**Hand-held tube bender for bends that can only be reached from outside**

**Who and why**
- Refrigeration fitters and plumbers bend soft copper, aluminium and multilayer tube on site.
- Often they can reach only the outside of the bend, and the legs must turn away from them. The other hand holds the tube.

**Goals**
- Works with one hand, 300 N at most.
- Bends soft copper of 22.2 × 1.1 mm (7/8 inch) through 90° in one stroke, in 25 squeezes or fewer once the tube is touched.
- Centre-line radius of 55 to 80 mm at that size; no kinks, 10% flattening at most.
- The kit covers 3/8, 1/2, 5/8, 3/4 and 7/8 inch tube.
- The same tool also makes ordinary bends, with legs turning toward the user. Changeover needs one small spanner at most.
- Resets after a bend without winding back.
- The finished bend comes out without tools.

**Constraints**
- Mass: 1.8 kg at most, ready for the outside bend.
- Fits a case of 480 × 270 × 220 mm inside.
- At full squeeze, 15 mm stays free between the gripping surfaces where the hand sits.
- Formers in our range have a socket for a 3/8 inch (9.525 mm) square. Keep it.
- Life: 10,000 right-angle bends in the largest tube.
- Building sites: dust, rain, drops of grease, no regular service.

**Business**
- 20,000 a year; a middle-priced trade tool.
- We assemble and do general machining and presswork. Regular suppliers cover casting, forging, moulding, powder metal, extrusion, welding, springs, heat treatment, coatings and standard parts.

**Design reasoning**

**What the largest tube asks**

Coordinates: y runs rearward, z up from the top of the thrust bar.

1. **Bending moment.** For 22.2 × 1.1 tube the plastic section is (22.2³ − 20.0³)/6, about 490 mm³. At an assumed flow stress of 160 MPa it needs 78 N·m.

2. **Radius and span.** I choose a 72 mm centre-line radius, 3.2 tube diameters. Two swivelling blocks push the legs, 98 mm either side of the middle.
   - At the start the thrust is 2 × 78/0.098 = 1.6 kN.
   - At a right angle the lever on each leg has shrunk to 48 mm. Each block carries 78/0.048 = 1.63 kN at 45°, and the thrust is 1.63 × √2 = 2.3 kN. This sizes everything in the model, though a hard squeeze can give more.
   - Blocks at 116 mm would just fill the case's width and lower the thrust, but the bend would take 78 mm of travel instead of 60: 27 squeezes.
   - Blocks at 62 mm could not complete the bend, because the tangent point reaches them before 45°. That span is kept for small tube.

**One hand, 2.3 kN**

3. **Ratchet.** A two-handled bender needs 78 N·m/300 N = 260 mm arms, both hands and room to swing. A screw of 1.5 mm pitch needs 40 turns. A friction plate on a greased bar (friction 0.1) presses each edge with 2300/(2 × 0.1) = 11.5 kN, which would bruise a 9.5 mm wide bar. A toothed bar and two pawls carry the load on faces.

4. **Bar.** It is 9.525 mm square, so that the range's formers fit its end directly. Its underside has 36 tooth gaps of 3 mm pitch and 1.8 mm depth, with a 10° driving face and a 40° ramp. Material: 42CrMo4, induction hardened along the teeth.

5. **Lever ratio.** The drive pawl pushes about 14 mm above the lever pin and the hand pulls 160 mm behind it: 2300 × 14/160 = 201 N before friction, and an estimated 255 N with it. The 22° squeeze sweeps 0.384 × 14 = 5.4 mm. About 1 mm goes in reaching the flank, so one tooth is gained with some reserve. Gaining two teeth needs 7.8 mm more arm, or 313 N before friction.

6. **Pawls.** The drive pawl is a round plunger in the lever's bore. The lever pin passes through its slot, which limits its travel to 2.2 mm and stops it turning. The holding pawl is a strut behind it; the tooth's force passes about 7 mm above its pin and turns it further into mesh.

7. **Reset.** Pulling the lever 18° outward draws the drive pawl down, and a lug on the lever presses the holding pawl's toe. The bar is then pushed back by hand.

**Turning the bend away from the user**

8. **Two adapters on one frame.** A pulling bar would need its teeth and both pawls reversed, and would lose the ordinary bend. Instead the former and the blocks change places.
   - Ordinary bend: former on the bar, crossbar in a seat on the nose.
   - Outside bend: a hook in that seat holds the former still, and an arched adapter on the bar carries the crossbar over it.

   The seat lies at z = −28.5, which puts the blocks' grooves within 0.3 mm of the bar's centre in the ordinary set-up.

9. **Hook.** Forged 42CrMo4, quenched and tempered. A key bears on the nose's 8.3 mm thick lip, so the wing screw is not sheared. It only holds the hook against tilting, with about 2300 × 26/21.5 = 2.8 kN. Its weakest section, over the lip, is 44.5 × 5.5 mm: 2300 × 20.75 mm gives 213 MPa in bending, plus 9 direct. Without friction, 300 N at the lever gives 2300 × 300/201 = 3.4 kN, and about 330 MPa here.

10. **Arch.** Forged and treated like the hook, at least 9 mm deep over the former: 53 N·m gives about 135 MPa. Its weakest section is the tongue over the crossbar, 45 × 5 mm: 2300 × 21 mm gives about 260 MPa, or 385 at 3.4 kN. Normalised C45 yields at about 340, hence the better steel for both adapters. The crossbar clears the former by 1.75 mm and the hook by 1.5 mm. At the end stop the clamp plate still clears the former by nearly 4 mm.

11. **Crossbar and blocks.** The crossbar is 222 × 26 × 6 mm, of the adapters' steel: bending both ways adds up to about 280 MPa at a right angle where it leaves the tongue, and to about 320 through the close pair's rivet holes, or 480 at 3.4 kN. One face has the wide pair of pins, the other the close pair; it is turned over for small tube. Blocks turn on 12 mm pins. The pins' 10 mm tails, soft for riveting, take 1.63 kN at 18 mm: about 300 MPa, or 440 at 3.4 kN. That is too much for soft 23MnB4, so they must become thicker or harder. The large blocks have grooves for 7/8 and 3/4 inch tube, the small ones for 5/8 and 1/2 inch and, on a third side, for 3/8 inch, which would have 3.4 mm of play in the 1/2 inch groove.

12. **Former.** Glass-filled nylon, 32.5 mm thick, with a 22.5 mm groove. The groove is 17 mm deep, more than half the tube, to support its sides against flattening. An O-ring on a square peg holds it on the hook; a ball plunger holds it on the bar.

**A frame from two die halves**

13. **Frame.** A welded steel frame would need separate guides, stops and bosses, all squared to the bar. A380 die casting forms them in one piece. The bar runs on two floors and under two roofs that alternate along it, so no long core is needed. The nose has two ribs, and the seat ends in a 4 mm radius because its rear corner lies in tension.
    - The nose is 30.5 mm deep, with a 6.5 mm floor. At 20 mm, with a 3.5 mm floor, I estimate local yield from about 2.4 kN and a lasting set from about 3 kN, while 300 N at the lever gives 2300 × 300/255 = 2.7 kN, or 3.4 kN without friction.
    - At 2.3 kN the deeper section behind the seat carries about 46 MPa in compression and 33 in tension, against 93 and 68. Half the stress would move the two limits to about 4.8 and 6 kN.
    - The weakest section now lies just ahead of the step where the bar enters. It is about 23 mm deep without ribs, and carries about 64 MPa in compression and 47 in tension. That is 0.69 of the shallow nose's worst, so the frame's limits are 2.4/0.69 = 3.5 kN and 3/0.69 = 4.3 kN.

**Making 20,000 a year**

- Frame: die cast, drilled in a jig, powder coated. Asks for draft and open pockets.
- Bar: sawn, teeth milled, tapped, hardened only along the teeth.
- Lever, hook, arch: drop forged with flat partings; only working faces and holes are machined. The hook and arch are quenched and tempered before that.
- Drive pawl: turned, milled, hardened, ground.
- Holding pawl: pressed and sintered as one outline.
- Crossbar and clamp plate: pierced and blanked; the plate is then bent. The crossbar is quenched and tempered, and its rivet holes are then drilled and reamed.
- Block pins: cold headed, then riveted by their soft ends.
- Peg: sawn from square bar, pointed, grooved and tapped.
- Former and blocks: injection moulded, with ribbed or cored backs for even walls.
- Springs: coiled music wire.
- Bought: 5 mm dowel pins, screws, wing screws, washers, O-ring, ball plunger.

**Assembly**

1. Screw the ball plunger into the bar, slide the bar into the frame, fit its stop screw.
2. Seat the holding spring, lay the holding pawl on it, press its pin.
3. Load spring and drive pawl into the lever, insert it, press its pin.
4. Fit the anchor screw and return spring, then the nose wing screw and its keeper.
5. Screw the peg to the hook, add the O-ring, clamp the hook in the seat, push on the former.
6. Fit the arch to the bar with the clamp plate and two screws, reached from the side.
7. Rivet pins and blocks to the crossbar; clamp it under the arch's tongue.

**Check against the brief**

| Target | Verdict |
|---|---|
| Hand force 300 N | To be tested; estimate 255 N |
| 90° in one stroke | Met in geometry: 26 mm approach + 60 mm bend = 86 mm, and the ratchet holds over 92 mm. Springback to be tested |
| 25 squeezes | Met: 60/3, about 21, before any overbend |
| Radius 55 to 80 mm | Met: 72 mm |
| Kinks, flattening | To be tested, in aluminium and multilayer tube as well as copper |
| Five tube sizes | Missed: the blocks have grooves for all five, but only the 7/8 inch former is designed. Formers for the other four sizes must be added; their radii, and the thrust each asks at its span, are to be worked out |
| Both bends, one spanner | Met: wing screws and a 7 mm spanner |
| Reset without winding | Met in geometry; the pawls' clearance of a few tenths is to be tested |
| Bend out without tools | To be tested: a right angle does not lift straight out. It is tilted, or the former comes off with it |
| 1.8 kg | Missed: about 2.1 kg, from solid adapters, 12 mm pins, M8 screws and the deep nose. The adapters, crossbar and block pins must together lose almost 0.3 kg, plus what the stronger frame gains, for which the 42CrMo4 gives some room, but the pins' soft tails none; their strength at the hardest squeeze, and their clearance from the former as they flex, are then to be worked out again |
| Case | Met: 417 × 234 × 190 mm with the bar home; about 442 long with it out |
| 15 mm at full squeeze | Met: about 20 mm where the hand sits |
| 3/8 inch square | Met: bar and peg are 9.525 mm square, the former's socket 9.8 mm |
| 10,000 bends | To be tested; the drive pawl's tooth is the likely limit |
| Site use | To be tested. Most steel is plated or blackened, but the pivot pins are bare and nothing is sealed; hardened stainless pins must replace them |
| Cost | Not costed: parts, tooling and assembly at 20,000 a year are to be priced |

**Trade-offs, all still open**
- The cast frame is the weakest member, just ahead of the step, and its limits of 3.5 and 4.3 kN are estimates, so the tool is for soft tube only. 300 N at the lever stays barely below them, at 3.4 kN without friction. A strong hand's 500 N passes both: it gives 2300 × 500/255 = 4.5 kN, or 2300 × 500/201 = 5.7 kN without friction, and a casting can snap in the user's hands. This one I can't accept: matching the section behind the seat would give only 4.8 and 6 kN, so the frame must be strengthened at both places until the lower limit also lies above 5.7 kN. That means at most 93 × 2.4/5.7 = 39 MPa in compression at 2.3 kN, and adds mass. Cast frames loaded to 5.7 kN, on a tube that won't give, must then show no set. The nose's depth costs about 40 g.
- The model that follows has neither this stronger frame, nor the other four formers, nor the lighter adapters, crossbar and pins, with stronger tails. This I can't accept either: all three must be in before its release.
- If the lever is let fly under light springback, the holding pawl may let the bar slip. A stiffer holding spring, or a catch that the lever must be pulled past, has to cure this.
- At rest, grip and lever together span roughly 105 mm at the hand, which is wide for small hands. They must try it; if they can't pull, the arm must come closer, and the 20 mm free at full squeeze leaves 5 mm for that.

design.py (build123d, millimetres) builds the pieces and their assembly, and ends with product, the parts list, where each made piece names the folder of its shop programs. Part 1 of 2:

FILE: design.py
"""Crossbow ratchet tube bender, set up for reverse bending."""
from math import cos, radians, sin, tan

from build123d import *


# Stations: y runs from the former toward the grip, x lies across, and z = 0 is the top of the bar.
LIFT = 129  # the bar's top above the lever's tip
THRUST = 2300  # newtons, at the end of a right-angle bend in soft copper tube of 7/8 inch
M4, M4_HOLE, M4_DRILL, M5, M5_DRILL, M8, M8_HOLE, M8_DRILL = 4, 4.5, 3.3, 5, 4.2, 8, 9, 6.8
TAP_DEPTH, DRILL_DEPTH = 7, 9  # blind M4 holes

# Ratchet bar
BAR = 9.525  # 3/8 inch square, which every former's socket takes
BAR_Y, BAR_L, STOP_AT, STOP_HEAD = 135.5, 221, 215, 8.5  # front end, length and stop screw
PITCH, TOOTH_H, TEETH, FIRST_ROOT = 3, 1.8, 36, 44.2  # the teeth run out before the stop screw meets the body
TOOTH_LEAN, TOOTH_SLOPE = 10, 40  # driving face and ramp
DETENT_AT, DETENT_L, BALL_D, BALL_OUT, DIMPLE = 6.5, 9, 2.5, 0.8, 1.05  # the ball plunger that keeps a former on the bar's end

# Body
NOSE_Y, SEAT_Y, STEP_Y, BRIDGE_Y, WINDOW_Y, GRIP_Y, END_Y = 73.5, 95, 184.5, 201, 248.5, 275, 409
FLARE_Y, WAIST_Y, NOSE_W, WAIST_W, END_W = 112, 190, 46, 29.5, 22  # the plan at the keel
KEEL_Z, DECK_Z, STEP_Z, SEAT_Z, BRIDGE_Z, GRIP_Z, END_Z = -47, -23.5, -26, -28.5, 5.5, 6, 5.5
NOSE_Z, NOSE_FLOOR_Z = -54.5, -35  # just below the belly's deepest point; the underside of the seat's floor
BELLY = [(NOSE_Y - 2, -54), (226, KEEL_Z), (300, -15.5), (393, -14), (399, -18), (END_Y, -18)]
BELLY_ROUNDS = {1: 60, 2: 60, 3: 4, 4: 4}
SEAT_W, GRIP_R, EDGE_R, PANEL_W, PANEL_L, PANEL_DEPTH = 26.4, 4.5, 1.2, 19, 38, 0.8
SEAT_R = 4  # the seat runs out in a radius behind its flat floor
DRAFT, CORE_DRAFT = 1, 1.5
PLAY, ROOF_Z, BED_Z = 0.25, 0.1, -BAR - 0.3  # beside, over and under the bar, with room for the powder coat; the pawls lift it to the roof
CHANNEL = BAR + 2 * PLAY + 0.5  # at its top
WALL, WAIST_WALL, ROOM_W, GUIDE_W, RIB = 3, 6, 17, 14, 4
FLOOR_Z, CEILING_Z, VAULT_Z = BED_Z - RIB, -32, -29.5
NOSE_RIB_X, NOSE_RIB_W, NOSE_RIB_END, NOSE_RIB_Z = 9.7, 5.2, 135, -51.5  # two ribs that carry the moment past the seat
LEVER_AT, PAWL_AT, LEVER_PIN_L, PAWL_PIN_L = (216, -23), (248, -19.5), 28, 26
PIN_D, PIN_HOLE = 5, 4.97
BUFFER_Z, BACKSTOP_Y, BACKSTOP_Z, SPRING_SEAT_Z = -33.7, 196.5, -31.6, -12.2  # the lever's two stops and the holding spring's seat
ANCHOR_Y, ANCHOR_Z, BOSS_Z, BOSS_L, PAD_D = 150, -37, -52.5, 16, 9
KEEPER_D, KEEPER_T, KEEPER_DEPTH = 13, 0.8, 1.5  # the washer that keeps the nose screw

# Feed lever, about its pivot, with the pawl's bore along z
LEAN, SQUEEZE, RELEASE = 22, 22, 18  # lean of the bore at rest; swing each way
LEVER_W, HEAD_L, HEAD_TOP, HEAD_FOOT, LEVER_DRAFT = 14, 16, 10, -21.5, 5
ARM_TOP = [(HEAD_L / 2, -10.5), (59.5, -10.7), (149.5, -13), (199, -19.5), (211, -22.5)]
ARM_UNDER = [(208.5, -31.3), (196.5, -27.2), (149, -19.8), (60.5, -18.3), (14, HEAD_FOOT)]
LUG_AT, LUG_R, LUG_W = (9.3, -0.5), 2.5, 9  # release lug as it stands at rest
EYE_AT, EYE_R, EYE_W, EYE_HOLE = (-10, -24.3), 3.6, 3, 3
BORE, BORE_FLOOR, PIVOT_HOLE = 10, -15, 5.1

# Drive pawl, at the top of its slot: its crowned face rolls on a tooth's flank, and its tip stays off the root
PLUNGER_D, PLUNGER_TIP, PLUNGER_FOOT, PLUNGER_STEP, PLUNGER_BEVEL = 9.9, 14.8, -9.5, 11.3, 45
CROWN_AT, CROWN_R, CROWN_LEAN, LAND, ROOT_R = (-1.9, 14.35), 1.5, 15, 0.35, 2.1
SLOT_W, SLOT_RUN, POCKET_D, POCKET_TOP = 5.2, 2, 5.5, -4.8
SLOT_FROM, PLUNGER_SUNK = (SLOT_W - PIN_D) / 2, 0.35  # at rest the next tooth's ramp holds it this far down

# Holding pawl: its nose fills a tooth gap, the lever rests on its toe, and its heel cradles the spring
PAWL_W, PAWL_HUB, NOSE_R, THROAT_Y, TEETH_AHEAD = 16.5, 5, 0.3, -17, 16
PAWL_TIP = (BAR_Y + FIRST_ROOT + TEETH_AHEAD * PITCH - PAWL_AT[0], TOOTH_H - BAR - PAWL_AT[1])
TOE_Y, TOE_UNDER, TOE_SLOPE = -23.3, -9.8, 18
HEEL_TOP, HEEL_UNDER, HEEL_LIP, SPRING_ARM = -8.5, -11.5, 1.5, 13.8

# Springs
HOLDING_SPRING = dict(wire=1.6, outer=11, active_coils=5, free_length=22, fitted_length=SPRING_SEAT_Z - PAWL_AT[1] - HEEL_TOP)
PAWL_SPRING = dict(wire=0.5, outer=5, active_coils=6, free_length=13.5, fitted_length=POCKET_TOP - PLUNGER_SUNK - BORE_FLOOR)
RETURN_SPRING = dict(wire=0.8, outer=6.5, active_coils=29, free_length=35.5, fitted_length=50)

# Former for 7/8 inch (22.23) tube
FORMER_Y, FORMER_Z, FORMER_T = 4, 0, 32.5  # the middle of its back face; thickness
RIM_R, BEND_R, FORMER_CENTRE, GROOVE_W = 78, 72, -28.5, 22.5
SKIN, FORMER_RIB, RIBS_X, SUNK_RIB_X, SUNK_RIB_DEPTH, INDEX_X = 3, 2.4, (21, 37), 44.5, 4, 16
SOCKET, SOCKET_DEPTH, LEAD_IN = BAR + 0.3, 11.5, 1  # for the 3/8 inch square

# Fixed adapter and peg
HOOK_Y, HOOK_END, HOOK_W, HOOK_WIDE, HOOK_FLARE = -8, 107.5, 33, 44.5, (48, 70)
HOOK_TOP, HOOK_UNDER, HOOK_PARTING, UPRIGHT_Z = -18, -25, -21.5, 16.5
KEY_Y, LIP_Y = SEAT_Y - SEAT_W / 2, NOSE_Y - 0.5  # the groove that lies over the nose's lip
FORGE_DRAFT = 3.5  # on the sides of both adapters
STOCK, CUT_R = 1, 1.524  # left on forged faces that are milled; the cutter's corner
PEG_L, SINK_D = 13.5, 8.4
PEG_SLOT, PEG_SUNK, DISC_D = BAR + 0.075, 2.5, 20  # the slot that keeps the peg from turning, and its run-out
RING_D, RING_CORD, RING_AT, RING_GROOVE = 7.5, 1.5, 8.5, 2  # the O-ring that grips the former
PEG_SCREW_Y = HOOK_Y + (FORMER_Z - HOOK_PARTING + SINK_D / 2) * tan(radians(FORGE_DRAFT))

# Crossbar, blocks and their pins
CROSS_Y, CROSS_Z, CROSS_T, CROSS_W, CROSS_L = 57, 18, 6, 26, 222
CROSS_TOP, CLOSE_SPAN, WIDE_SPAN = CROSS_Z + CROSS_T, 124, 196
POST_D, POST_L, CAP_D, CAP_H, CAP_RIM = 12, 32, 18.5, 4.5, 1
TAIL_D, RIVET_D = 10, 12
BLOCK_L, BLOCK_BORE, BLOCK_HUB, BLOCK_WALL, BLOCK_PLAY = 25, POST_D + 0.3, 16, 2.3, 0.2
UPPER_TURNS, LOWER_TURNS = (-48, 39), (102, -21)  # how the blocks stand, left and right
GROOVE_Z = CROSS_Z - FORMER_Z  # from the crossbar's face to the tube's axis
SMALL_BLOCK = dict(width=25, foot=1.3, grooves=[(16.1, 3.2), (12.9, 3)], third=(9.7, 2.5))  # 5/8, 1/2 and 3/8 inch tube: diameter, depth
LARGE_BLOCK = dict(width=28, foot=4.2, grooves=[(GROOVE_W, 5), (19.3, 4.2)])  # 7/8 and 3/4 inch tube

# Moving adapter and clamp plate
TONGUE_Y, TONGUE_W, TONGUE_FLARE, TONGUE_TOP = 45, 45, (69, 85), 29
ARCH_W, ARCH_TOP, ARCH_UNDER, ARCH_PARTING, SHOULDER_Y = 30.5, 27, 18.5, 24.5, CROSS_Y + CROSS_W / 2
LEG_Y, LEG_END, LEG_FOOT, BAR_SLOT = 131.5, 150.5, -BAR + 0.4, BAR + 0.2
PLATE_T, PLATE_W, PLATE_Y, PLATE_L, PLATE_H, PLATE_R = 3.04, 29, 128.6, 19.5, 23.5, 2
CLAMP_X, CLAMP_Y, RELIEF = 8.5, 142.5, 4.763  # a spanner reaches the clamp screws from the side
WASHER_D, WASHER_T = 18, 1.5


def turned(point, angle):
    """A point (y, z) turned about the x axis."""
    a = radians(angle)
    return point[0] * cos(a) - point[1] * sin(a), point[0] * sin(a) + point[1] * cos(a)


def tapered(outline, z0, z1, angle, radius=0):
    """A symmetric plan, given as (width, y) stations at z0, that narrows toward z1."""
    points = [(w / 2, y) for w, y in outline] + [(-w / 2, y) for w, y in reversed(outline)]
    with BuildPart() as part:
        with BuildSketch() as plan:
            Polygon(*points, align=None)
            if radius:
                fillet(plan.vertices(), radius)
        extrude(amount=abs(z1 - z0), taper=angle)
    return Pos(0, 0, z0) * Rot(0, 180 * (z1 < z0), 0) * part.part


def revolved(*points):
    """A half section (radius, z), turned about z."""
    with BuildPart() as part:
        with BuildSketch(Plane.XZ):
            Polygon(*points, align=None)
        revolve(axis=Axis.Z)
    return part.part


def side_profile(corners, rounds, width=2 * NOSE_W):
    """A side view (y, z) that runs right across. rounds gives corners, by their number, a radius."""
    with BuildPart() as part:
        with BuildSketch(Plane.YZ) as profile:
            Polygon(*corners, align=None)
            for k, radius in rounds.items():
                fillet(profile.vertices().sort_by_distance(corners[k])[0], radius)
        extrude(amount=width / 2, both=True)
    return part.part


def blind_thread():
    """The room of a blind M4 hole, up from z = 0."""
    return revolved((0, 0), (M4 / 2, 0), (M4 / 2, TAP_DEPTH), (M4_DRILL / 2, TAP_DEPTH), (M4_DRILL / 2, DRILL_DEPTH), (0, DRILL_DEPTH + 0.3 * M4_DRILL))


def body_room():
    """The hollow under the body. Its roofs alternate with the bar's floors, so that two die halves form the channel."""
    def pocket(outline, roof, radius=1.5):
        grow = (roof - NOSE_Z + 1) * tan(radians(CORE_DRAFT))
        ends = [-grow] + [0] * (len(outline) - 2) + [grow]
        core = tapered([(w + 2 * grow, y + e) for (w, y), e in zip(outline, ends)], NOSE_Z - 1, roof, CORE_DRAFT, radius and radius + grow)
        return core.fillet(1, core.edges().group_by(Axis.Z)[-1]) if radius else core

    nose, waist = NOSE_W - 2 * WALL - 1, WAIST_W - 2 * WAIST_WALL
    guide = [(GUIDE_W, LEVER_AT[0] - 6), (GUIDE_W, LEVER_AT[0] + 6), (ROOM_W, LEVER_AT[0] + 10)]  # keeps the lever's head central
    with BuildPart() as room:
        add(pocket([(nose, NOSE_Y + RIB), (nose, FLARE_Y), (waist, WAIST_Y + RIB)], CEILING_Z))
        add(pocket([(nose - 3, FLARE_Y + 2), (waist + 3, STEP_Y - 12)], VAULT_Z))
        add(pocket([(waist + 1, STEP_Y + RIB), (waist + 1, BRIDGE_Y + RIB), *guide, (ROOM_W, GRIP_Y - RIB)], FLOOR_Z))
        add(pocket([(GUIDE_W, BRIDGE_Y + RIB), *guide[1:], (ROOM_W, WINDOW_Y - RIB)], ROOF_Z))
        add(pocket([(CHANNEL, BRIDGE_Y), (CHANNEL, WINDOW_Y)], ROOF_Z, 0))
        add(pocket([(CHANNEL, GRIP_Y), (CHANNEL, GRIP_Y + 2 * RIB)], ROOF_Z, 0))
        add(pocket([(ROOM_W + 2, GRIP_Y + RIB), (END_W - 2 * WALL - 1.5, END_Y - WALL)], END_Z - WALL))
        with Locations((0, PAWL_AT[0] + SPRING_ARM, 0)):
            r = HOLDING_SPRING["outer"] / 2 + 0.3
            add(revolved((0, FLOOR_Z), (r + 0.2, FLOOR_Z), (r, SPRING_SEAT_Z), (0, SPRING_SEAT_Z)))
    return room.part


def body_casting():
    with BuildPart() as body:
        with BuildSketch(Plane.XY.offset(NOSE_Z)) as plan:
            spread = (KEEL_Z - NOSE_Z) * tan(radians(DRAFT))
            side = [(w / 2 + spread, y) for w, y in ((NOSE_W, NOSE_Y), (NOSE_W, FLARE_Y), (WAIST_W, WAIST_Y), (END_W, END_Y))]
            Polygon(*side, *[(-x, y) for x, y in reversed(side)], align=None)
            fillet([v for v in plan.vertices() if v.Y == NOSE_Y], 3)
            fillet([v for v in plan.vertices() if v.Y in (FLARE_Y, WAIST_Y)], 80)
        extrude(amount=GRIP_Z - NOSE_Z + 1, taper=DRAFT)
        back = [(END_Y, END_Z), (GRIP_Y + 1, GRIP_Z), (GRIP_Y, 0), (WINDOW_Y, 0), (WINDOW_Y - 1, BRIDGE_Z), (BRIDGE_Y + 1, BRIDGE_Z),
                (BRIDGE_Y, 0), (STEP_Y, 0), (STEP_Y - 0.7, STEP_Z)]
        rear = KEY_Y + SEAT_W + SEAT_R
        seat = [(rear + 0.2, DECK_Z), (rear, SEAT_Z), (KEY_Y, SEAT_Z), (KEY_Y - 0.2, DECK_Z), (NOSE_Y - 2, DECK_Z)]
        add(side_profile(BELLY + back + seat, {**BELLY_ROUNDS, len(BELLY + back) - 1: 3, len(BELLY + back) + 1: SEAT_R}), mode=Mode.INTERSECT)
        fillet([e for e in body.edges() if e.center().Z > 0 and e.length > 100], GRIP_R)
        # Round the bridge, the cheeks, the step and the grip's ends
        fillet([e for e in body.edges() if e.center().Z > 0.5 and e.length < 100
                or abs(e.center().Z) < 0.01 and (abs(e.center().X) > 5 or e.center().Y < WAIST_Y)
                or abs(e.center().Y - STEP_Y) < 0.5 and abs(e.center().X) > 5
                or e.center().Y > END_Y - 3 and e.center().Z > -15], EDGE_R)
        with Locations((0, (BRIDGE_Y + WINDOW_Y) / 2, 0)):  # sunk panel
            add(tapered([(PANEL_W, -PANEL_L / 2), (PANEL_W - 1.5, PANEL_L / 2)], BRIDGE_Z, BRIDGE_Z - PANEL_DEPTH, 20, 1), mode=Mode.SUBTRACT)
        with BuildSketch(Plane.XZ.offset(1 - STEP_Y)):  # the bar's channel
            with Locations((0, (ROOF_Z + BED_Z) / 2)):
                Trapezoid(CHANNEL, ROOF_Z - BED_Z, 90 - CORE_DRAFT, rotation=180)
        extrude(amount=STEP_Y - GRIP_Y - 2, mode=Mode.SUBTRACT)
        add(body_room(), mode=Mode.SUBTRACT)
        # Ribs, the lever's stops and bosses
        with Locations([(x, 0, 0) for x in (-NOSE_RIB_X, NOSE_RIB_X)]):
            add(tapered([(NOSE_RIB_W, NOSE_Y + 2), (NOSE_RIB_W, NOSE_RIB_END)], VAULT_Z, NOSE_RIB_Z, CORE_DRAFT, 1.5))
        floor_w = NOSE_W - WALL - 1  # the seat's thick floor runs into both walls
        add(tapered([(floor_w, NOSE_Y + 2), (floor_w, FLARE_Y + 4)], VAULT_Z, NOSE_FLOOR_Z, CORE_DRAFT))
        add(tapered([(RIB + 1, STEP_Y + 2), (RIB + 1, BACKSTOP_Y)], FLOOR_Z, BACKSTOP_Z, CORE_DRAFT, 1))
        add(tapered([(LEVER_W, GRIP_Y - RIB - 0.5), (LEVER_W, GRIP_Y - 0.3)], FLOOR_Z, BUFFER_Z, DRAFT, 1))
        add(tapered([(2 * NOSE_RIB_X, SEAT_Y - BOSS_L / 2), (2 * NOSE_RIB_X, SEAT_Y + BOSS_L / 2)], CEILING_Z, BOSS_Z, CORE_DRAFT))
        add(revolved((0, ANCHOR_Z), (PAD_D / 2, ANCHOR_Z), (PAD_D / 2 + 0.3, VAULT_Z), (0, VAULT_Z)).moved(Pos(0, ANCHOR_Y)))
        with Locations((0, ANCHOR_Y, ANCHOR_Z)):  # cored lead for the drill
            Cone(1.55, 1.25, 8, align=(Align.CENTER, Align.CENTER, Align.MIN), mode=Mode.SUBTRACT)
        with Locations((0, SEAT_Y, 0)):  # the nose screw's cored hole and its keeper's recess
            add(revolved((0, BOSS_Z), (M8_HOLE / 2 + 0.5, BOSS_Z), (M8_HOLE / 2, SEAT_Z - KEEPER_DEPTH), (KEEPER_D / 2 + 0.4, SEAT_Z - KEEPER_DEPTH),
                         (KEEPER_D / 2 + 0.6, SEAT_Z), (0, SEAT_Z)), mode=Mode.SUBTRACT)
    return body.part


def make_body():
    with BuildPart() as body:
        add(body_casting())
        with BuildSketch(Plane.YZ):
            with Locations(LEVER_AT, PAWL_AT):
                Circle(PIN_HOLE / 2)
        extrude(amount=WAIST_W, both=True, mode=Mode.SUBTRACT)
        with Locations((0, ANCHOR_Y, 0)):
            Hole(M4 / 2)
    return body.part


def make_ratchet_bar():
    with BuildPart() as bar:
        Box(BAR, BAR_L, BAR, align=(Align.CENTER, Align.MIN, Align.MAX))
        with BuildSketch(Plane.YZ):
            with Locations([(FIRST_ROOT + k * PITCH, -BAR) for k in range(TEETH)]):
                Polygon((-TOOTH_H * tan(radians(TOOTH_LEAN)), 0), (TOOTH_H / tan(radians(TOOTH_SLOPE)), 0), (0, TOOTH_H), align=None)
        extrude(amount=BAR, both=True, mode=Mode.SUBTRACT)
        with Locations((0, STOP_AT, 0)):
            Hole(M5 / 2)
        with Locations((0, DETENT_AT, 0)):
            Hole(M4 / 2)
    return bar.part


def lever_forging():
    corners = [(-HEAD_L / 2, HEAD_FOOT), *reversed(ARM_UNDER), *reversed(ARM_TOP), (HEAD_L / 2, HEAD_TOP), (-HEAD_L / 2, HEAD_TOP)]
    radii = [4, 20, 200, 500, 30, 3.5, 3.5, 30, 500, 0, 3, 4, 4]
    with BuildPart() as lever:
        with BuildSketch() as outline:
            Polygon(*corners, align=None)
            for corner, radius in zip(corners, radii):
                if radius:
                    fillet(outline.vertices().sort_by_distance(corner)[0], radius)
        extrude(amount=LEVER_W / 2, taper=LEVER_DRAFT)
        fillet(lever.edges().group_by(Axis.Z)[-1], 2)
        for at, radius, width, way in ((turned(LUG_AT, LEAN), LUG_R, LUG_W, 180), (EYE_AT, EYE_R, EYE_W, LEAN + RELEASE)):
            with BuildSketch():  # release lug; eye of the return spring, which also meets the backstop
                with Locations(Pos(at) * Rot(0, 0, way) * Pos(radius, 0)):
                    SlotCenterToCenter(2 * radius, 2 * radius)
            extrude(amount=width / 2, taper=LEVER_DRAFT)
        mirror(about=Plane.XY)
    return Plane.YZ * lever.part


def make_feed_lever():
    with BuildPart() as lever:
        add(lever_forging())
        with Locations((0, 0, BORE_FLOOR)):
            Cylinder(BORE / 2, HEAD_TOP - BORE_FLOOR + 2, align=(Align.CENTER, Align.CENTER, Align.MIN), mode=Mode.SUBTRACT)
        with BuildSketch(Plane.YZ):
            Circle(PIVOT_HOLE / 2)
            with Locations(EYE_AT):
                Circle(EYE_HOLE / 2)
        extrude(amount=LEVER_W, both=True, mode=Mode.SUBTRACT)
    return lever.part


def tooth_outline():
    """The drive pawl's tooth from the side: shoulder, crowned face, land and ramp."""
    (y, z), lean = CROWN_AT, tan(radians(CROWN_LEAN))
    root, tip = (y + (z - PLUNGER_STEP) * lean, PLUNGER_STEP), y + (PLUNGER_TIP - z) * lean
    ramp = (PLUNGER_D / 2 + 1, PLUNGER_TIP - (PLUNGER_D / 2 + 1 - tip - LAND) * tan(radians(PLUNGER_BEVEL)))
    with BuildLine() as outline:
        Polyline((-ramp[0], PLUNGER_STEP), root, CROWN_AT, (tip, PLUNGER_TIP), (tip + LAND, PLUNGER_TIP), ramp)
        for corner, radius in ((root, ROOT_R), (CROWN_AT, CROWN_R)):
            fillet(outline.vertices().sort_by_distance(corner)[0], radius)
    return outline.wire()

def make_drive_pawl():
    tooth = tooth_outline()
    with BuildPart() as pawl:
        add(revolved((POCKET_D / 2, PLUNGER_FOOT), (PLUNGER_D / 2 - 0.4, PLUNGER_FOOT), (PLUNGER_D / 2, PLUNGER_FOOT + 0.4),
                     (PLUNGER_D / 2, PLUNGER_TIP), (0, PLUNGER_TIP), (0, POCKET_TOP), (POCKET_D / 2, POCKET_TOP)))
        with BuildSketch(Plane.YZ):  # what is cut away over the tooth; the slot for the pivot pin
            with BuildLine():
                add(tooth)
                Polyline(tooth @ 0, ((tooth @ 0).X, 2 * PLUNGER_TIP), ((tooth @ 1).X, 2 * PLUNGER_TIP), tooth @ 1)
            make_face()
            with Locations((0, SLOT_FROM + SLOT_RUN / 2)):
                SlotCenterToCenter(SLOT_RUN, SLOT_W, rotation=90)
        extrude(amount=BORE, both=True, mode=Mode.SUBTRACT)
    return pawl.part


def make_holding_pawl():
    y, z = PAWL_TIP
    dy, dz = turned((0, -LUG_R), TOE_SLOPE)
    lug_y, lug_z = LEVER_AT[0] + LUG_AT[0] + dy - PAWL_AT[0], LEVER_AT[1] + LUG_AT[1] + dz - PAWL_AT[1]  # where the lever's lug bears
    front, rear = (SPRING_ARM + side * (HOLDING_SPRING["outer"] / 2 + 0.3) for side in (-1, 1))
    nose = [(y + 2.4, z - 2.4 * tan(radians(TOOTH_SLOPE + 5))), PAWL_TIP, (y - 3 * tan(radians(TOOTH_LEAN)), z - 3), (THROAT_Y, 3)]
    toe = [(at, lug_z + (at - lug_y) * tan(radians(TOE_SLOPE))) for at in (THROAT_Y, TOE_Y)] + [(TOE_Y, TOE_UNDER), (THROAT_Y + 3, TOE_UNDER)]
    heel = [(front, HEEL_UNDER), (rear + HEEL_LIP, HEEL_UNDER), (rear + HEEL_LIP, HEEL_TOP + HEEL_LIP), (rear, HEEL_TOP + HEEL_LIP),
            (rear, HEEL_TOP), (front, HEEL_TOP), (front, HEEL_TOP + 2 * HEEL_LIP)]
    with BuildPart() as pawl:
        with BuildSketch(Plane.YZ) as outline:
            Polygon(*nose, *toe, (-PAWL_HUB, -PAWL_HUB), (0, -PAWL_HUB - 0.5), *heel, (PAWL_HUB - 1, 0), (0, PAWL_HUB - 0.5), align=None)
            for corners, radius in (([PAWL_TIP, *toe[1:3], *heel[2:6]], NOSE_R), ([nose[0], *nose[2:], toe[0], heel[1]], 1.5)):
                fillet([outline.vertices().sort_by_distance(corner)[0] for corner in corners], radius)
            Circle(PAWL_HUB)
            Circle(PIVOT_HOLE / 2, mode=Mode.SUBTRACT)
        extrude(amount=PAWL_W / 2, both=True)
    return pawl.part

def coil(spring, hook=0):
    """A spring's coils as a plain tube, less the room that a hook takes at each end."""
    r, end = spring["outer"] / 2, spring["fitted_length"] - hook
    return revolved((r - spring["wire"], hook), (r, hook), (r, end), (r - spring["wire"], end))


def make_pawl_spring():
    return coil(PAWL_SPRING)


def make_holding_spring():
    return coil(HOLDING_SPRING)


def make_return_spring():
    # Its open hooks are drawn as rings
    wire, r = RETURN_SPRING["wire"], RETURN_SPRING["outer"] / 2
    with BuildPart() as spring:
        add(coil(RETURN_SPRING, hook=2 * (r - wire)))
        with Locations((0, 0, r), (0, 0, RETURN_SPRING["fitted_length"] - r)):
            Torus(r - wire / 2, wire / 2, rotation=(90, 0, 0))
    return spring.part


def former_pockets():
    """The ribbed pockets in the former's back, and its socket."""
    half, rib, inner = FORMER_T / 2 - SKIN, FORMER_RIB / 2, SOCKET / 2 + FORMER_RIB
    columns = [(inner, RIBS_X[0] - rib, RIM_R), (RIBS_X[0] + rib, RIBS_X[1] - rib, RIM_R), (RIBS_X[1] + rib, RIM_R, SUNK_RIB_DEPTH),
               (RIBS_X[1] + rib, SUNK_RIB_X - rib, RIM_R), (SUNK_RIB_X + rib, RIM_R, RIM_R)]
    with BuildPart() as pockets:
        for x0, x1, depth in columns:
            with Locations(((x0 + x1) / 2, 0, 0)):
                add(tapered([(x1 - x0, rib), (x1 - x0, half)], 0, depth, 0.6))
        mirror(about=Plane.YZ)
        add(tapered([(SOCKET, inner), (SOCKET, half)], 0, RIM_R, 0.6))
        mirror(about=Plane.XZ)
        add(tapered([(6, -3), (6, 3)], 0, RIM_R, 0.6))
        with BuildSketch(Plane.XY.offset(FORMER_CENTRE)):  # they end a wall's thickness behind the groove
            Rectangle(BEND_R - 7, FORMER_T, align=(Align.MIN, Align.CENTER))
            with Locations((BEND_R, 0)):
                Circle(GROOVE_W / 2 + SKIN, mode=Mode.SUBTRACT)
        revolve(axis=Axis((0, 0, FORMER_CENTRE), (0, -1, 0)), revolution_arc=180, mode=Mode.INTERSECT)
        add(tapered([(SOCKET, -SOCKET / 2), (SOCKET, SOCKET / 2)], 0, SOCKET_DEPTH, 0.5))
        mouth = SOCKET + 2 * LEAD_IN
        add(tapered([(mouth, -mouth / 2), (mouth, mouth / 2)], 0, 2 * LEAD_IN, 30))
    return pockets.part


def make_former():
    """The back face lies on z = 0, and the curve rises along z."""
    height, lean = RIM_R + FORMER_CENTRE + 1, tan(radians(DRAFT))
    with BuildPart() as former:
        with BuildSketch(Plane.XY.offset(FORMER_CENTRE)):
            Rectangle(RIM_R, FORMER_T + 2, align=(Align.MIN, Align.CENTER))
            with Locations((BEND_R, 0)):  # the groove is deeper than half the tube, and opens by 3 degrees a side
                Circle(GROOVE_W / 2, mode=Mode.SUBTRACT)
                (x0, y0), (x1, y1) = turned((0, GROOVE_W / 2), 3), turned((10, GROOVE_W / 2), 3)
                Polygon((x0, y0), (x0, -y0), (x1, -y1), (x1, y1), align=None, mode=Mode.SUBTRACT)
        revolve(axis=Axis((0, 0, FORMER_CENTRE), (0, -1, 0)), revolution_arc=180)
        add(tapered([(2 * RIM_R + 4, -FORMER_T / 2), (2 * RIM_R + 4, FORMER_T / 2)], 0, height, DRAFT), mode=Mode.INTERSECT)
        fillet([e for e in former.edges() if e.length > 2 * RIM_R + 20], 1)
        add(former_pockets(), mode=Mode.SUBTRACT)
        for side in (0, 180):  # index lines
            with BuildSketch(Rot(0, 0, side) * Plane.XY.offset(-1)):
                with Locations([(x, FORMER_T / 2) for x in (-INDEX_X, INDEX_X)]):
                    Rectangle(0.7, 0.7, rotation=45)
            extrude(amount=height + 2, dir=Vector(0, -lean, 1).rotate(Axis.Z, side), mode=Mode.SUBTRACT)
    return former.part


def third_groove(width, d, depth, wall=0):
    """A groove along x in a block's third side. It widens toward both ends, as the mould's halves part along x."""
    r = d / 2 + wall
    groove = revolved((0, -BLOCK_L), (r + 0.3, -BLOCK_L), (r, 0), (r + 0.3, BLOCK_L), (0, BLOCK_L))
    return Pos(0, width / 2 - depth + d / 2, GROOVE_Z) * Rot(0, 90, 0) * groove


def block_pocket(width, foot, grooves, third, end):
    """The cored pocket round the hub, in the end that lies away from the crossbar (1) or toward it (-1)."""
    mouth, web = POST_L if end > 0 else 0, GROOVE_Z + end * BLOCK_WALL / 2
    across, along = BLOCK_L - 2 * BLOCK_WALL, width / 2 - BLOCK_WALL
    with BuildPart() as pocket:
        add(tapered([(across, -along), (across, along)], mouth, web, 0.6, 2))
        add(revolved((0, mouth), (BLOCK_HUB / 2, mouth), (BLOCK_HUB / 2 + 0.2, web), (0, web)), mode=Mode.SUBTRACT)
        add(tapered([(2 * BLOCK_L, -2), (2 * BLOCK_L, 2)], web, POST_L - 3 if end > 0 else foot + 3, 0.6), mode=Mode.SUBTRACT)
        with BuildSketch(Plane.XZ):
            for side, (d, depth) in zip((1, -1), grooves):
                with Locations((side * (BLOCK_L / 2 - depth + d / 2), GROOVE_Z)):
                    Circle(d / 2 + BLOCK_WALL)
        extrude(amount=width, both=True, mode=Mode.SUBTRACT)
        if third:
            add(third_groove(width, *third, BLOCK_WALL), mode=Mode.SUBTRACT)
    return pocket.part


def make_block(width, foot, grooves, third=None):
    """z = 0 is the crossbar's face; the grooves look along x, and a third one along y."""
    top, drawn_in = POST_L - BLOCK_PLAY, 0.3
    with BuildPart() as block:
        with BuildSketch(Plane.XY.offset(foot)) as plan:
            side = [(BLOCK_L / 2, width / 2 - drawn_in / 2), (0, width / 2), (-BLOCK_L / 2, width / 2 - drawn_in / 2)]
            Polygon(*side, *[(-x, -y) for x, y in side], align=None)
            fillet([v for v in plan.vertices() if v.X], 0.8)
        extrude(amount=top - foot)
        with BuildSketch(Plane.XZ):
            for side, (d, depth) in zip((1, -1), grooves):
                with Locations((side * (BLOCK_L / 2 - depth + d / 2), GROOVE_Z)):
                    Circle(d / 2)
        extrude(amount=width, both=True, mode=Mode.SUBTRACT)
        if third:
            add(third_groove(width, *third), mode=Mode.SUBTRACT)
        with Locations((0, 0, BLOCK_PLAY)):  # the hub stands out, and the pocket leaves it round
            Cylinder(BLOCK_HUB / 2 + 1, foot, align=(Align.CENTER, Align.CENTER, Align.MIN))
        add([block_pocket(width, foot, grooves, third, end) for end in (1, -1)], mode=Mode.SUBTRACT)
        add(revolved((0, 0), (BLOCK_BORE / 2 + 0.17, 0), (BLOCK_BORE / 2, GROOVE_Z), (BLOCK_BORE / 2 + 0.13, POST_L), (0, POST_L)), mode=Mode.SUBTRACT)
    return block.part


def make_small_block():
    return make_block(**SMALL_BLOCK)


def make_large_block():
    return make_block(**LARGE_BLOCK)


def make_block_pin():
    """The shoulder lies on z = 0, and the tail is riveted flush into the crossbar."""
    end = [(0, -CROSS_T), (RIVET_D / 2, -CROSS_T), (TAIL_D / 2, (RIVET_D - TAIL_D) / 2 - CROSS_T)]
    with BuildPart() as pin:
        with BuildSketch(Plane.XZ):
            with BuildLine():
                Polyline((0, POST_L + CAP_H), *end, (TAIL_D / 2, 0), (POST_D / 2, 0), (POST_D / 2, POST_L), (CAP_D / 2, POST_L), (CAP_D / 2, POST_L + CAP_RIM))
                TangentArc((0, POST_L + CAP_H), (CAP_D / 2, POST_L + CAP_RIM), tangent=(1, 0))
            make_face()
        revolve(axis=Axis.Z)
    return pin.part


def make_crossbar():
    with BuildPart() as bar:
        with BuildSketch():
            SlotOverall(CROSS_L, CROSS_W)
            Circle(M8 / 2, mode=Mode.SUBTRACT)
        extrude(amount=CROSS_T)
        for span, face in ((WIDE_SPAN, Pos(0, 0, CROSS_T)), (CLOSE_SPAN, Rot(180, 0, 0))):
            with Locations(face), GridLocations(span, 0, 2, 1):
                CounterSinkHole(TAIL_D / 2, RIVET_D / 2, CROSS_T, 90)
    return bar.part


def hook_forging():
    plan = [(HOOK_W, HOOK_Y), (HOOK_W, HOOK_FLARE[0]), (HOOK_WIDE, HOOK_FLARE[1]), (HOOK_WIDE, HOOK_END)]
    back, lean, key = FORMER_Y + STOCK, (UPRIGHT_Z - HOOK_TOP) * tan(radians(FORGE_DRAFT)), SEAT_Z - STOCK
    with BuildPart() as hook:
        add(tapered(plan, HOOK_PARTING, UPRIGHT_Z + 1, FORGE_DRAFT, 6.5))
        add(tapered(plan, HOOK_PARTING, key - 1, FORGE_DRAFT, 6.5))
        add(side_profile([(HOOK_Y, HOOK_UNDER), (LIP_Y + 2, HOOK_UNDER), (LIP_Y + 5, key), (HOOK_END, key), (HOOK_END, HOOK_TOP),
                          (back + lean, HOOK_TOP), (back, UPRIGHT_Z), (HOOK_Y, UPRIGHT_Z)], {1: 3, 2: 3, 5: 3}), mode=Mode.INTERSECT)
        fillet(hook.edges().group_by(Axis.Z)[-1], 3.5)
    return hook.part


def make_fixed_adapter():
    with BuildPart() as hook:
        add(hook_forging())
        # Milled: the upright's face for the former, the key's face, and the groove for the nose's lip
        add(side_profile([(FORMER_Y, HOOK_TOP), (FORMER_Y + 12, HOOK_TOP), (FORMER_Y + 12, UPRIGHT_Z), (FORMER_Y, UPRIGHT_Z)], {0: CUT_R}), mode=Mode.SUBTRACT)
        add(side_profile([(LIP_Y, SEAT_Z - 2), (HOOK_END, SEAT_Z - 2), (HOOK_END, SEAT_Z), (KEY_Y, SEAT_Z), (KEY_Y, DECK_Z), (LIP_Y, DECK_Z)], {}), mode=Mode.SUBTRACT)
        with BuildSketch(Plane.XY.offset(FORMER_Z)):  # the peg's slot
            with Locations((0, FORMER_Y - PEG_SUNK + DISC_D / 2)):
                SlotCenterToCenter(BAR, DISC_D)
        extrude(amount=PEG_SLOT / 2, both=True, mode=Mode.SUBTRACT)
        with Locations((0, SEAT_Y, HOOK_TOP)):
            Hole(M8 / 2)
        with Locations(Pos(0, PEG_SCREW_Y, FORMER_Z) * Rot(90, 0, 0)):
            add(revolved((0, 1), (SINK_D / 2 + 1, 1), (M4_HOLE / 2, (M4_HOLE - SINK_D) / 2), (M4_HOLE / 2, -12), (0, -12)), mode=Mode.SUBTRACT)
    return hook.part


def make_peg():
    with BuildPart() as peg:
        Box(BAR, BAR, PEG_L, align=(Align.CENTER, Align.CENTER, Align.MIN))
        add(revolved((0, 0), (BAR / 2 - LEAD_IN + PEG_L, 0), (BAR / 2 - LEAD_IN, PEG_L), (0, PEG_L)), mode=Mode.INTERSECT)
        Hole(M4 / 2)
        with Locations((0, 0, RING_AT - RING_GROOVE / 2)):
            add(make_washer(RING_D, 2 * BAR, RING_GROOVE), mode=Mode.SUBTRACT)
    return peg.part


def arch_forging():
    plan = [(TONGUE_W, TONGUE_Y), (TONGUE_W, TONGUE_FLARE[0]), (ARCH_W, TONGUE_FLARE[1]), (ARCH_W, LEG_END)]
    foot, under = LEG_FOOT - STOCK, CROSS_TOP - STOCK
    lean = (ARCH_UNDER - foot) * tan(radians(FORGE_DRAFT))
    with BuildPart() as arch:
        add(tapered(plan, ARCH_PARTING, TONGUE_TOP + 1, FORGE_DRAFT, 4))
        add(tapered(plan, ARCH_PARTING, foot - 1, FORGE_DRAFT, 4))
        add(side_profile([(TONGUE_Y, under), (SHOULDER_Y - 4, under), (SHOULDER_Y - 2, ARCH_UNDER), (LEG_Y, ARCH_UNDER), (LEG_Y + lean, foot),
                          (LEG_END, foot), (LEG_END, ARCH_TOP), (TONGUE_FLARE[1], TONGUE_TOP), (TONGUE_Y, TONGUE_TOP)],
                         {1: 2, 2: 2, 3: 3}), mode=Mode.INTERSECT)
        fillet([e for e in arch.edges() if e.bounding_box().min.Z > ARCH_PARTING + 1 and abs(e.center().X) > 1], 1.5)
    return arch.part


def make_moving_adapter():
    with BuildPart() as arch:
        add(arch_forging())
        # Milled: the crossbar's seat and shoulder, the leg's foot, and the slot for the 3/8 inch square
        with Locations((0, SHOULDER_Y, CROSS_TOP), (0, LEG_END, LEG_FOOT)):
            Box(2 * TONGUE_W, CROSS_W, 10, align=(Align.CENTER, Align.MAX, Align.MAX), mode=Mode.SUBTRACT)
        with BuildSketch():
            with Locations((0, BAR_Y)):
                Rectangle(BAR_SLOT, LEG_END - BAR_Y, align=(Align.CENTER, Align.MIN))
                SlotOverall(BAR_SLOT + RELIEF, RELIEF, align=(Align.CENTER, Align.MIN))
        extrude(amount=LEG_FOOT, mode=Mode.SUBTRACT)
        with Locations([(x, CLAMP_Y, LEG_FOOT) for x in (-CLAMP_X, CLAMP_X)]):
            add(blind_thread(), mode=Mode.SUBTRACT)
        with Locations((0, BAR_Y + DETENT_AT, 0)):  # the ball clicks in here when the bar is right home
            add(revolved((0, 0), (M4_DRILL / 2, 0), (M4_DRILL / 2, DIMPLE - 0.3 * M4_DRILL), (0, DIMPLE)), mode=Mode.SUBTRACT)
        with Locations((0, CROSS_Y, TONGUE_TOP)):
            Hole(M8_HOLE / 2)
    return arch.part


def make_clamp_plate():
    """An angle under the leg and up its front. The origin lies on the outer corner."""
    corners = [(0, 0), (PLATE_L, 0), (PLATE_L, PLATE_T), (PLATE_T, PLATE_T), (PLATE_T, PLATE_H), (0, PLATE_H)]
    with BuildPart() as plate:
        add(side_profile(corners, {0: 2 * PLATE_T, 3: PLATE_T}, PLATE_W))
        fillet(plate.edges().filter_by(Axis.Z).group_by(Axis.Y)[-1] + plate.edges().filter_by(Axis.Y).group_by(Axis.Z)[-1], PLATE_R)
        with Locations([(x, CLAMP_Y - PLATE_Y, PLATE_T) for x in (-CLAMP_X, CLAMP_X)]):
            Hole(M4_HOLE / 2)
    return plate.part


# Bought parts
def make_wing_screw(length):
    with BuildPart() as screw:
        add(revolved((0, -length), (M8 / 2 - 0.7, -length), (M8 / 2, 0.7 - length), (M8 / 2, 0), (7, 0), (7, 2), (5.5, 11), (4.5, 12), (0, 12)))
        with BuildPart() as wings:
            with BuildSketch(Plane.XZ) as wing:
                Polygon((3, 2.5), (15, 9.5), (18, 16), (12.5, 20.5), (3, 10), align=None)
                fillet([v for v in wing.vertices() if v.X > 10], 3)
            extrude(amount=1.7, both=True)
            fillet(wings.faces().filter_by(Axis.Y).edges(), 1)
            mirror(about=Plane.YZ)
    return screw.part


def make_cross_screw(length, sunk=False):
    head = [(M4 / 2, (M4 - SINK_D) / 2), (3.75, -0.45), (3.75, 0), (0, 0)] if sunk else [(M4 / 2, 0), (4, 0), (4, 1.4), (3.5, 2.4), (2.4, 3.1), (0, 3.1)]
    with BuildPart() as screw:
        add(revolved((0, -length), (M4 / 2 - 0.4, -length), (M4 / 2, 0.4 - length), *head))
        with Locations([Pos(0, 0, head[-1][1]) * Rot(0, 0, a) for a in (0, 90)]):
            Wedge(4.4, 2.2, 1, 1.5, 0, 2.9, 1, rotation=(-90, 0, 0), align=(Align.CENTER, Align.MIN, Align.CENTER), mode=Mode.SUBTRACT)
    return screw.part


def make_clamp_screw():
    with BuildPart() as screw:
        add(revolved((0, -8), (M4 / 2 - 0.4, -8), (M4 / 2, -7.6), (M4 / 2, 0), (0, 0)))
        with BuildSketch():
            RegularPolygon(3.5, 6, major_radius=False)
        extrude(amount=2.8)
    return screw.part


def make_detent_sleeve():
    """The ball stands out of the end on z = 0, behind a rolled lip."""
    r, lip, bevel = BALL_D / 2, 0.15, 0.3
    with BuildPart() as sleeve:
        add(revolved((0, -DETENT_L), (M4 / 2 - bevel, -DETENT_L), (M4 / 2, bevel - DETENT_L), (M4 / 2, -bevel), (M4 / 2 - bevel, 0),
                     (r - 0.02, 0), (r - 0.02, -lip), (r + 0.05, -lip), (r + 0.05, -5.55), (0, -5.55)))
        with Locations((0, 0, -DETENT_L)):
            Box(2 * M4, 0.6, 1.4, mode=Mode.SUBTRACT)
    return sleeve.part


def make_detent_ball():
    with BuildPart() as ball:
        with Locations((0, 0, BALL_OUT - BALL_D / 2)):
            Sphere(BALL_D / 2)
    return ball.part


def make_stop_screw():
    with BuildPart() as screw:
        r, head = M5 / 2, STOP_HEAD / 2
        add(revolved((0, -8), (r - 0.5, -8), (r, -7.5), (r, 0), (head, 0), (head, M5 - 0.5), (head - 0.5, M5), (0, M5)))
        with BuildSketch(Plane.XY.offset(M5)):
            RegularPolygon(2, 6, major_radius=False)
        extrude(amount=-2.7, mode=Mode.SUBTRACT)
    return screw.part


def make_pivot_pin(length):
    r = PIN_D / 2
    return revolved((0, 0), (r - 0.5, 0), (r, 0.5), (r, length - 0.5), (r - 0.5, length), (0, length))


def make_washer(bore, outside, thickness):
    return revolved((bore / 2, 0), (outside / 2, 0), (outside / 2, thickness), (bore / 2, thickness))


if __name__ == "__main__":
    def point(y, z, x=0):
        return [x, y, z + LIFT]

    def at(y, z, x=0):
        return Pos(*point(y, z, x))

    def on_lever(y, z):
        return list((lever * Pos(0, y, z)).position)

    DOWN, BACK, ACROSS = Rot(180, 0, 0), Rot(-90, 0, 0), Rot(0, 90, 0)
    lever = at(*LEVER_AT) * Rot(-LEAN, 0, 0)
    upper = [at(CROSS_Y, CROSS_TOP, side * CLOSE_SPAN / 2) for side in (-1, 1)]
    lower = [at(CROSS_Y, CROSS_Z, side * WIDE_SPAN / 2) * DOWN for side in (-1, 1)]
    eye, heel = on_lever(*EYE_AT), (PAWL_AT[0] + SPRING_ARM, PAWL_AT[1] + HEEL_TOP)
    spring_z, spring_start = eye[2] - LIFT, ANCHOR_Y - M4 / 2 - RETURN_SPRING["wire"]
    spring_end = spring_start + RETURN_SPRING["fitted_length"]
    small, large, post, clamp_screw = make_small_block(), make_large_block(), make_block_pin(), make_clamp_screw()

    assembly = Compound(children=[
        at(0, 0) * make_body(),  # Body-1
        at(BAR_Y, 0) * make_ratchet_bar(),  # Ratchet bar-1
        at(BAR_Y + STOP_AT, -BAR) * DOWN * make_stop_screw(),  # Stop screw-1
        at(BAR_Y + DETENT_AT, 0) * make_detent_sleeve(),  # Detent sleeve-1
        at(BAR_Y + DETENT_AT, 0) * make_detent_ball(),  # Detent ball-1
        lever * make_feed_lever(),  # Feed lever-1
        lever * Pos(0, 0, -PLUNGER_SUNK) * make_drive_pawl(),  # Drive pawl-1
        lever * Pos(0, 0, BORE_FLOOR) * make_pawl_spring(),  # Pawl spring-1
        at(*LEVER_AT, -LEVER_PIN_L / 2) * ACROSS * make_pivot_pin(LEVER_PIN_L),  # Lever pin-1
        at(*PAWL_AT) * make_holding_pawl(),  # Holding pawl-1
        at(*PAWL_AT, -PAWL_PIN_L / 2) * ACROSS * make_pivot_pin(PAWL_PIN_L),  # Pawl pin-1
        at(*heel) * make_holding_spring(),  # Holding spring-1
        at(ANCHOR_Y, spring_z - 3.2) * DOWN * make_cross_screw(16),  # Anchor screw-1
        at(spring_start, spring_z) * BACK * make_return_spring(),  # Return spring-1
        at(0, 0) * make_fixed_adapter(),  # Fixed adapter-1
        at(SEAT_Y, BOSS_Z) * DOWN * Rot(0, 0, 90) * make_wing_screw(30),  # Nose wing screw-1
        at(SEAT_Y, SEAT_Z - KEEPER_DEPTH) * make_washer(M8, KEEPER_D, KEEPER_T),  # Keeper washer-1
        at(FORMER_Y - PEG_SUNK, FORMER_Z) * BACK * make_peg(),  # Peg-1
        at(PEG_SCREW_Y, FORMER_Z) * Rot(90, 0, 0) * make_cross_screw(16, sunk=True),  # Peg screw-1
        at(FORMER_Y - PEG_SUNK + RING_AT, FORMER_Z) * BACK * Torus((RING_D + RING_CORD) / 2, RING_CORD / 2),  # Friction ring-1
        at(FORMER_Y, FORMER_Z) * BACK * make_former(),  # Former-1
        at(0, 0) * make_moving_adapter(),  # Moving adapter-1
        at(PLATE_Y, -BAR - PLATE_T) * make_clamp_plate(),  # Clamp plate-1
        *[at(CLAMP_Y, -BAR - PLATE_T, x) * DOWN * clamp_screw for x in (-CLAMP_X, CLAMP_X)],  # Clamp screw
        at(CROSS_Y, CROSS_Z) * make_crossbar(),  # Crossbar-1
        at(CROSS_Y, TONGUE_TOP) * make_washer(8.4, WASHER_D, WASHER_T),  # Washer-1
        at(CROSS_Y, TONGUE_TOP + WASHER_T) * Rot(0, 0, 10) * make_wing_screw(12),  # Upper wing screw-1
        *[place * post for place in upper + lower],  # Block pin
        *[place * Rot(0, 0, turn) * small for place, turn in zip(upper, UPPER_TURNS)],  # Small block
        *[place * Rot(0, 0, turn) * large for place, turn in zip(lower, LOWER_TURNS)],  # Large block
    ])

    def made(folder, material, finish, **more):
        return {"folder": folder, "material": material, "finish": finish, **more}

    def screw(name, grams, d, pitch, start, length):
        return {"bought": name, "material": "steel", "finish": "zinc steel", "grams": grams,
                "threads": [{"male": True, "d": d, "pitch": pitch, "from": [0, 0, -start], "to": [0, 0, -length]}]}

    def dowel(length):
        return {"bought": f"hardened dowel pin {PIN_D} m6 x {length}, steel, ISO 8734", "material": "hardened steel, 60 HRC",
                "finish": "ground steel", "grams": round(0.154 * length, 1)}

    def put(copies, way, travel):
        return {"put": [copies] if isinstance(copies, str) else copies, "from": way, "travel": travel}

    above, below, ahead, behind, bore = [0, 0, 1], [0, 0, -1], [0, -1, 0], [0, 1, 0], [0, *turned((0, 1), -LEAN)]
    pins = [f"Block pin-{k}" for k in (1, 2, 3, 4)]
    blocks = [f"{size} block-{k}" for size in ("Small", "Large") for k in (1, 2)]
    detent, ball_plunger = ["Detent sleeve-1", "Detent ball-1"], "ball plunger M4 x 9, slot, steel, 4 to 9 N"
    home = STEP_Y - LEG_END + 1.5  # the adapter's leg meets the step
    out = BAR_Y + STOP_AT - STOP_HEAD / 2 - GRIP_Y  # the stop screw's head meets the rear floor

    def bending(feed):
        """The lower blocks face the former with their 7/8 inch grooves, and follow the tube's legs."""
        leg = 6 + 0.73 * feed
        return {"feed": feed, "swivel 3": LOWER_TURNS[0] - 90 + leg, "swivel 4": LOWER_TURNS[1] - 90 - leg}

    pumping = [step for k in range(1, 19) for step in (  # one tooth a squeeze, to a right angle
        {"move": {"squeeze": SQUEEZE, **bending(PITCH * k + 1.4)}, "seconds": 0.17},
        {"move": {"squeeze": 0, "feed": PITCH * k}, "seconds": 0.12})]

    product = {
        "name": "Crossbow ratchet tube bender with reverse attachment",
        "yearly": 20000,
        "pieces": {
            "Body": made("body", "aluminium A380", "#d81e3c paint"),
            "Ratchet bar": made("ratchet_bar", "alloy steel 42CrMo4", "zinc steel"),
            "Feed lever": made("feed_lever", "alloy steel 42CrMo4", "zinc steel"),
            "Drive pawl": made("drive_pawl", "alloy steel 42CrMo4", "blackened steel"),
            "Holding pawl": made("holding_pawl", "sintered steel", "blackened steel"),  # a hardening grade with 0.6% of carbon
            "Holding spring": made("holding_spring", "spring steel", "blackened steel"),
            "Pawl spring": made("pawl_spring", "spring steel", "blackened steel"),
            "Return spring": made("return_spring", "spring steel", "blackened steel"),
            "Fixed adapter": made("fixed_adapter", "alloy steel 42CrMo4", "zinc steel"),
            "Peg": made("peg", "steel C45", "zinc steel"),
            "Former": made("former", "PA6-GF30", "#3c4452 plastic"),
            "Moving adapter": made("moving_adapter", "alloy steel 42CrMo4", "zinc steel"),
            "Clamp plate": made("clamp_plate", "structural steel S355", "zinc steel"),
            "Crossbar": made("crossbar", "alloy steel 42CrMo4", "zinc steel"),
            "Block pin": made("block_pin", "bolt steel 23MnB4", "zinc steel", set=True),
            "Small block": made("small_block", "PA6-GF30", "#262b33 plastic"),
            "Large block": made("large_block", "PA6-GF30", "#262b33 plastic"),
            "Stop screw": {"bought": "ISO4762 M5x8"},  # class 12.9
            "Anchor screw": {"bought": "ISO7045 M4x16"},
            "Clamp screw": {"bought": "ISO4017 M4x8"},
            "Detent sleeve": {**screw(ball_plunger, 0.67, M4, 0.7, 0, DETENT_L), "finish": "blackened steel"},
            "Detent ball": {"bought": ball_plunger, "material": "hardened steel", "finish": "hardened steel", "grams": 0.06},
            "Peg screw": screw("countersunk screw M4 x 16, cross recess, DIN 965", 1.6, M4, 0.7, 2, 16),
            "Nose wing screw": screw("wing screw M8 x 30, angular wings, span 36, class 4.8", 24, M8, 1.25, 0, 30),
            "Upper wing screw": screw("wing screw M8 x 12, angular wings, span 36, class 4.8", 18, M8, 1.25, 0, 12),
            "Washer": {"bought": "washer M8, 18 x 1.5, NF E 25-514 M", "material": "steel", "finish": "zinc steel", "grams": 2.3},
            "Keeper washer": {"bought": "retaining washer for M8, 13 x 0.8, nylon", "material": "PA6", "finish": "white plastic", "grams": 0.1},
            "Friction ring": {"bought": f"ORING {RING_D}x{RING_CORD}"},  # NBR, squeezed by a quarter at the four flats
            "Lever pin": dowel(LEVER_PIN_L),
            "Pawl pin": dowel(PAWL_PIN_L),
        },
        "bodies": {
            "frame": ["Body-1"],
            "bar": ["Ratchet bar-1", "Stop screw-1", *detent, "Moving adapter-1", "Clamp plate-1", "Clamp screw-1", "Clamp screw-2",
                    "Crossbar-1", "Washer-1", "Upper wing screw-1", *pins],
            "lever": ["Feed lever-1", "Pawl spring-1"],
            "drive pawl": ["Drive pawl-1"],
            "holding pawl": ["Holding pawl-1"],
            **{block: [block] for block in blocks},
        },
        "joins": [["Lever pin-1", "Body-1", "press"], ["Pawl pin-1", "Body-1", "press"], *[[pin, "Crossbar-1", "stake"] for pin in pins],
                  ["Former-1", "Friction ring-1", "press"],  # it sticks on the O-ring, and pulls off by hand for another size
                  ["Anchor screw-1", "Body-1", "glue"], ["Stop screw-1", "Ratchet bar-1", "glue"], ["Peg screw-1", "Peg-1", "glue"],
                  ["Detent sleeve-1", "Ratchet bar-1", "glue"]],
        "joints": [
            {"name": "feed", "type": "slide", "on": "frame", "moves": "bar", "at": point(BRIDGE_Y, -BAR / 2), "axis": [0, -1, 0],
             "range": [-home, out], "after": {"squeeze": -RELEASE}, "holds_by": ["Holding pawl-1", "Ratchet bar-1"]},
            {"name": "squeeze", "type": "hinge", "on": "frame", "moves": "lever", "at": point(*LEVER_AT), "axis": [1, 0, 0],
             "range": [-RELEASE, SQUEEZE], "holds_by": ["Feed lever-1", "Holding pawl-1"]},
            {"name": "plunge", "type": "slide", "on": "lever", "moves": "drive pawl", "at": point(*LEVER_AT), "axis": bore,
             "range": [PLUNGER_SUNK - SLOT_RUN - 2 * SLOT_FROM, PLUNGER_SUNK]},
            {"name": "click", "type": "hinge", "on": "frame", "moves": "holding pawl", "at": point(*PAWL_AT), "axis": [1, 0, 0], "range": [-0.5, 7]},
            *[{"name": f"swivel {k}", "type": "hinge", "on": "bar", "moves": block, "at": list(place.position), "axis": [0, 0, 1]}
              for k, (block, place) in enumerate(zip(blocks, upper + lower), 1)],
        ],
        "stops": [{"joint": "feed", "at": out, "between": ["Stop screw-1", "Body-1"]},
                  {"joint": "feed", "at": -home, "between": ["Moving adapter-1", "Body-1"]},
                  *[{"joint": "squeeze", "at": end, "between": ["Feed lever-1", "Body-1"]} for end in (-RELEASE, SQUEEZE)]],
        "followers": [{"joint": "plunge", "between": ["Drive pawl-1", "Ratchet bar-1"], "toward": 1},
                      {"joint": "click", "between": ["Holding pawl-1", "Ratchet bar-1", "Feed lever-1"], "toward": -1}],
        "springs": [
            {"copy": "Pawl spring-1", "from": ["lever", on_lever(0, BORE_FLOOR)], "to": ["drive pawl", on_lever(0, POCKET_TOP - PLUNGER_SUNK)]},
            {"copy": "Return spring-1", "from": ["frame", point(spring_start, spring_z)], "to": ["lever", point(spring_end, spring_z)]},
            {"copy": "Holding spring-1", "from": ["frame", point(heel[0], SPRING_SEAT_Z)], "to": ["holding pawl", point(*heel)]},
        ],
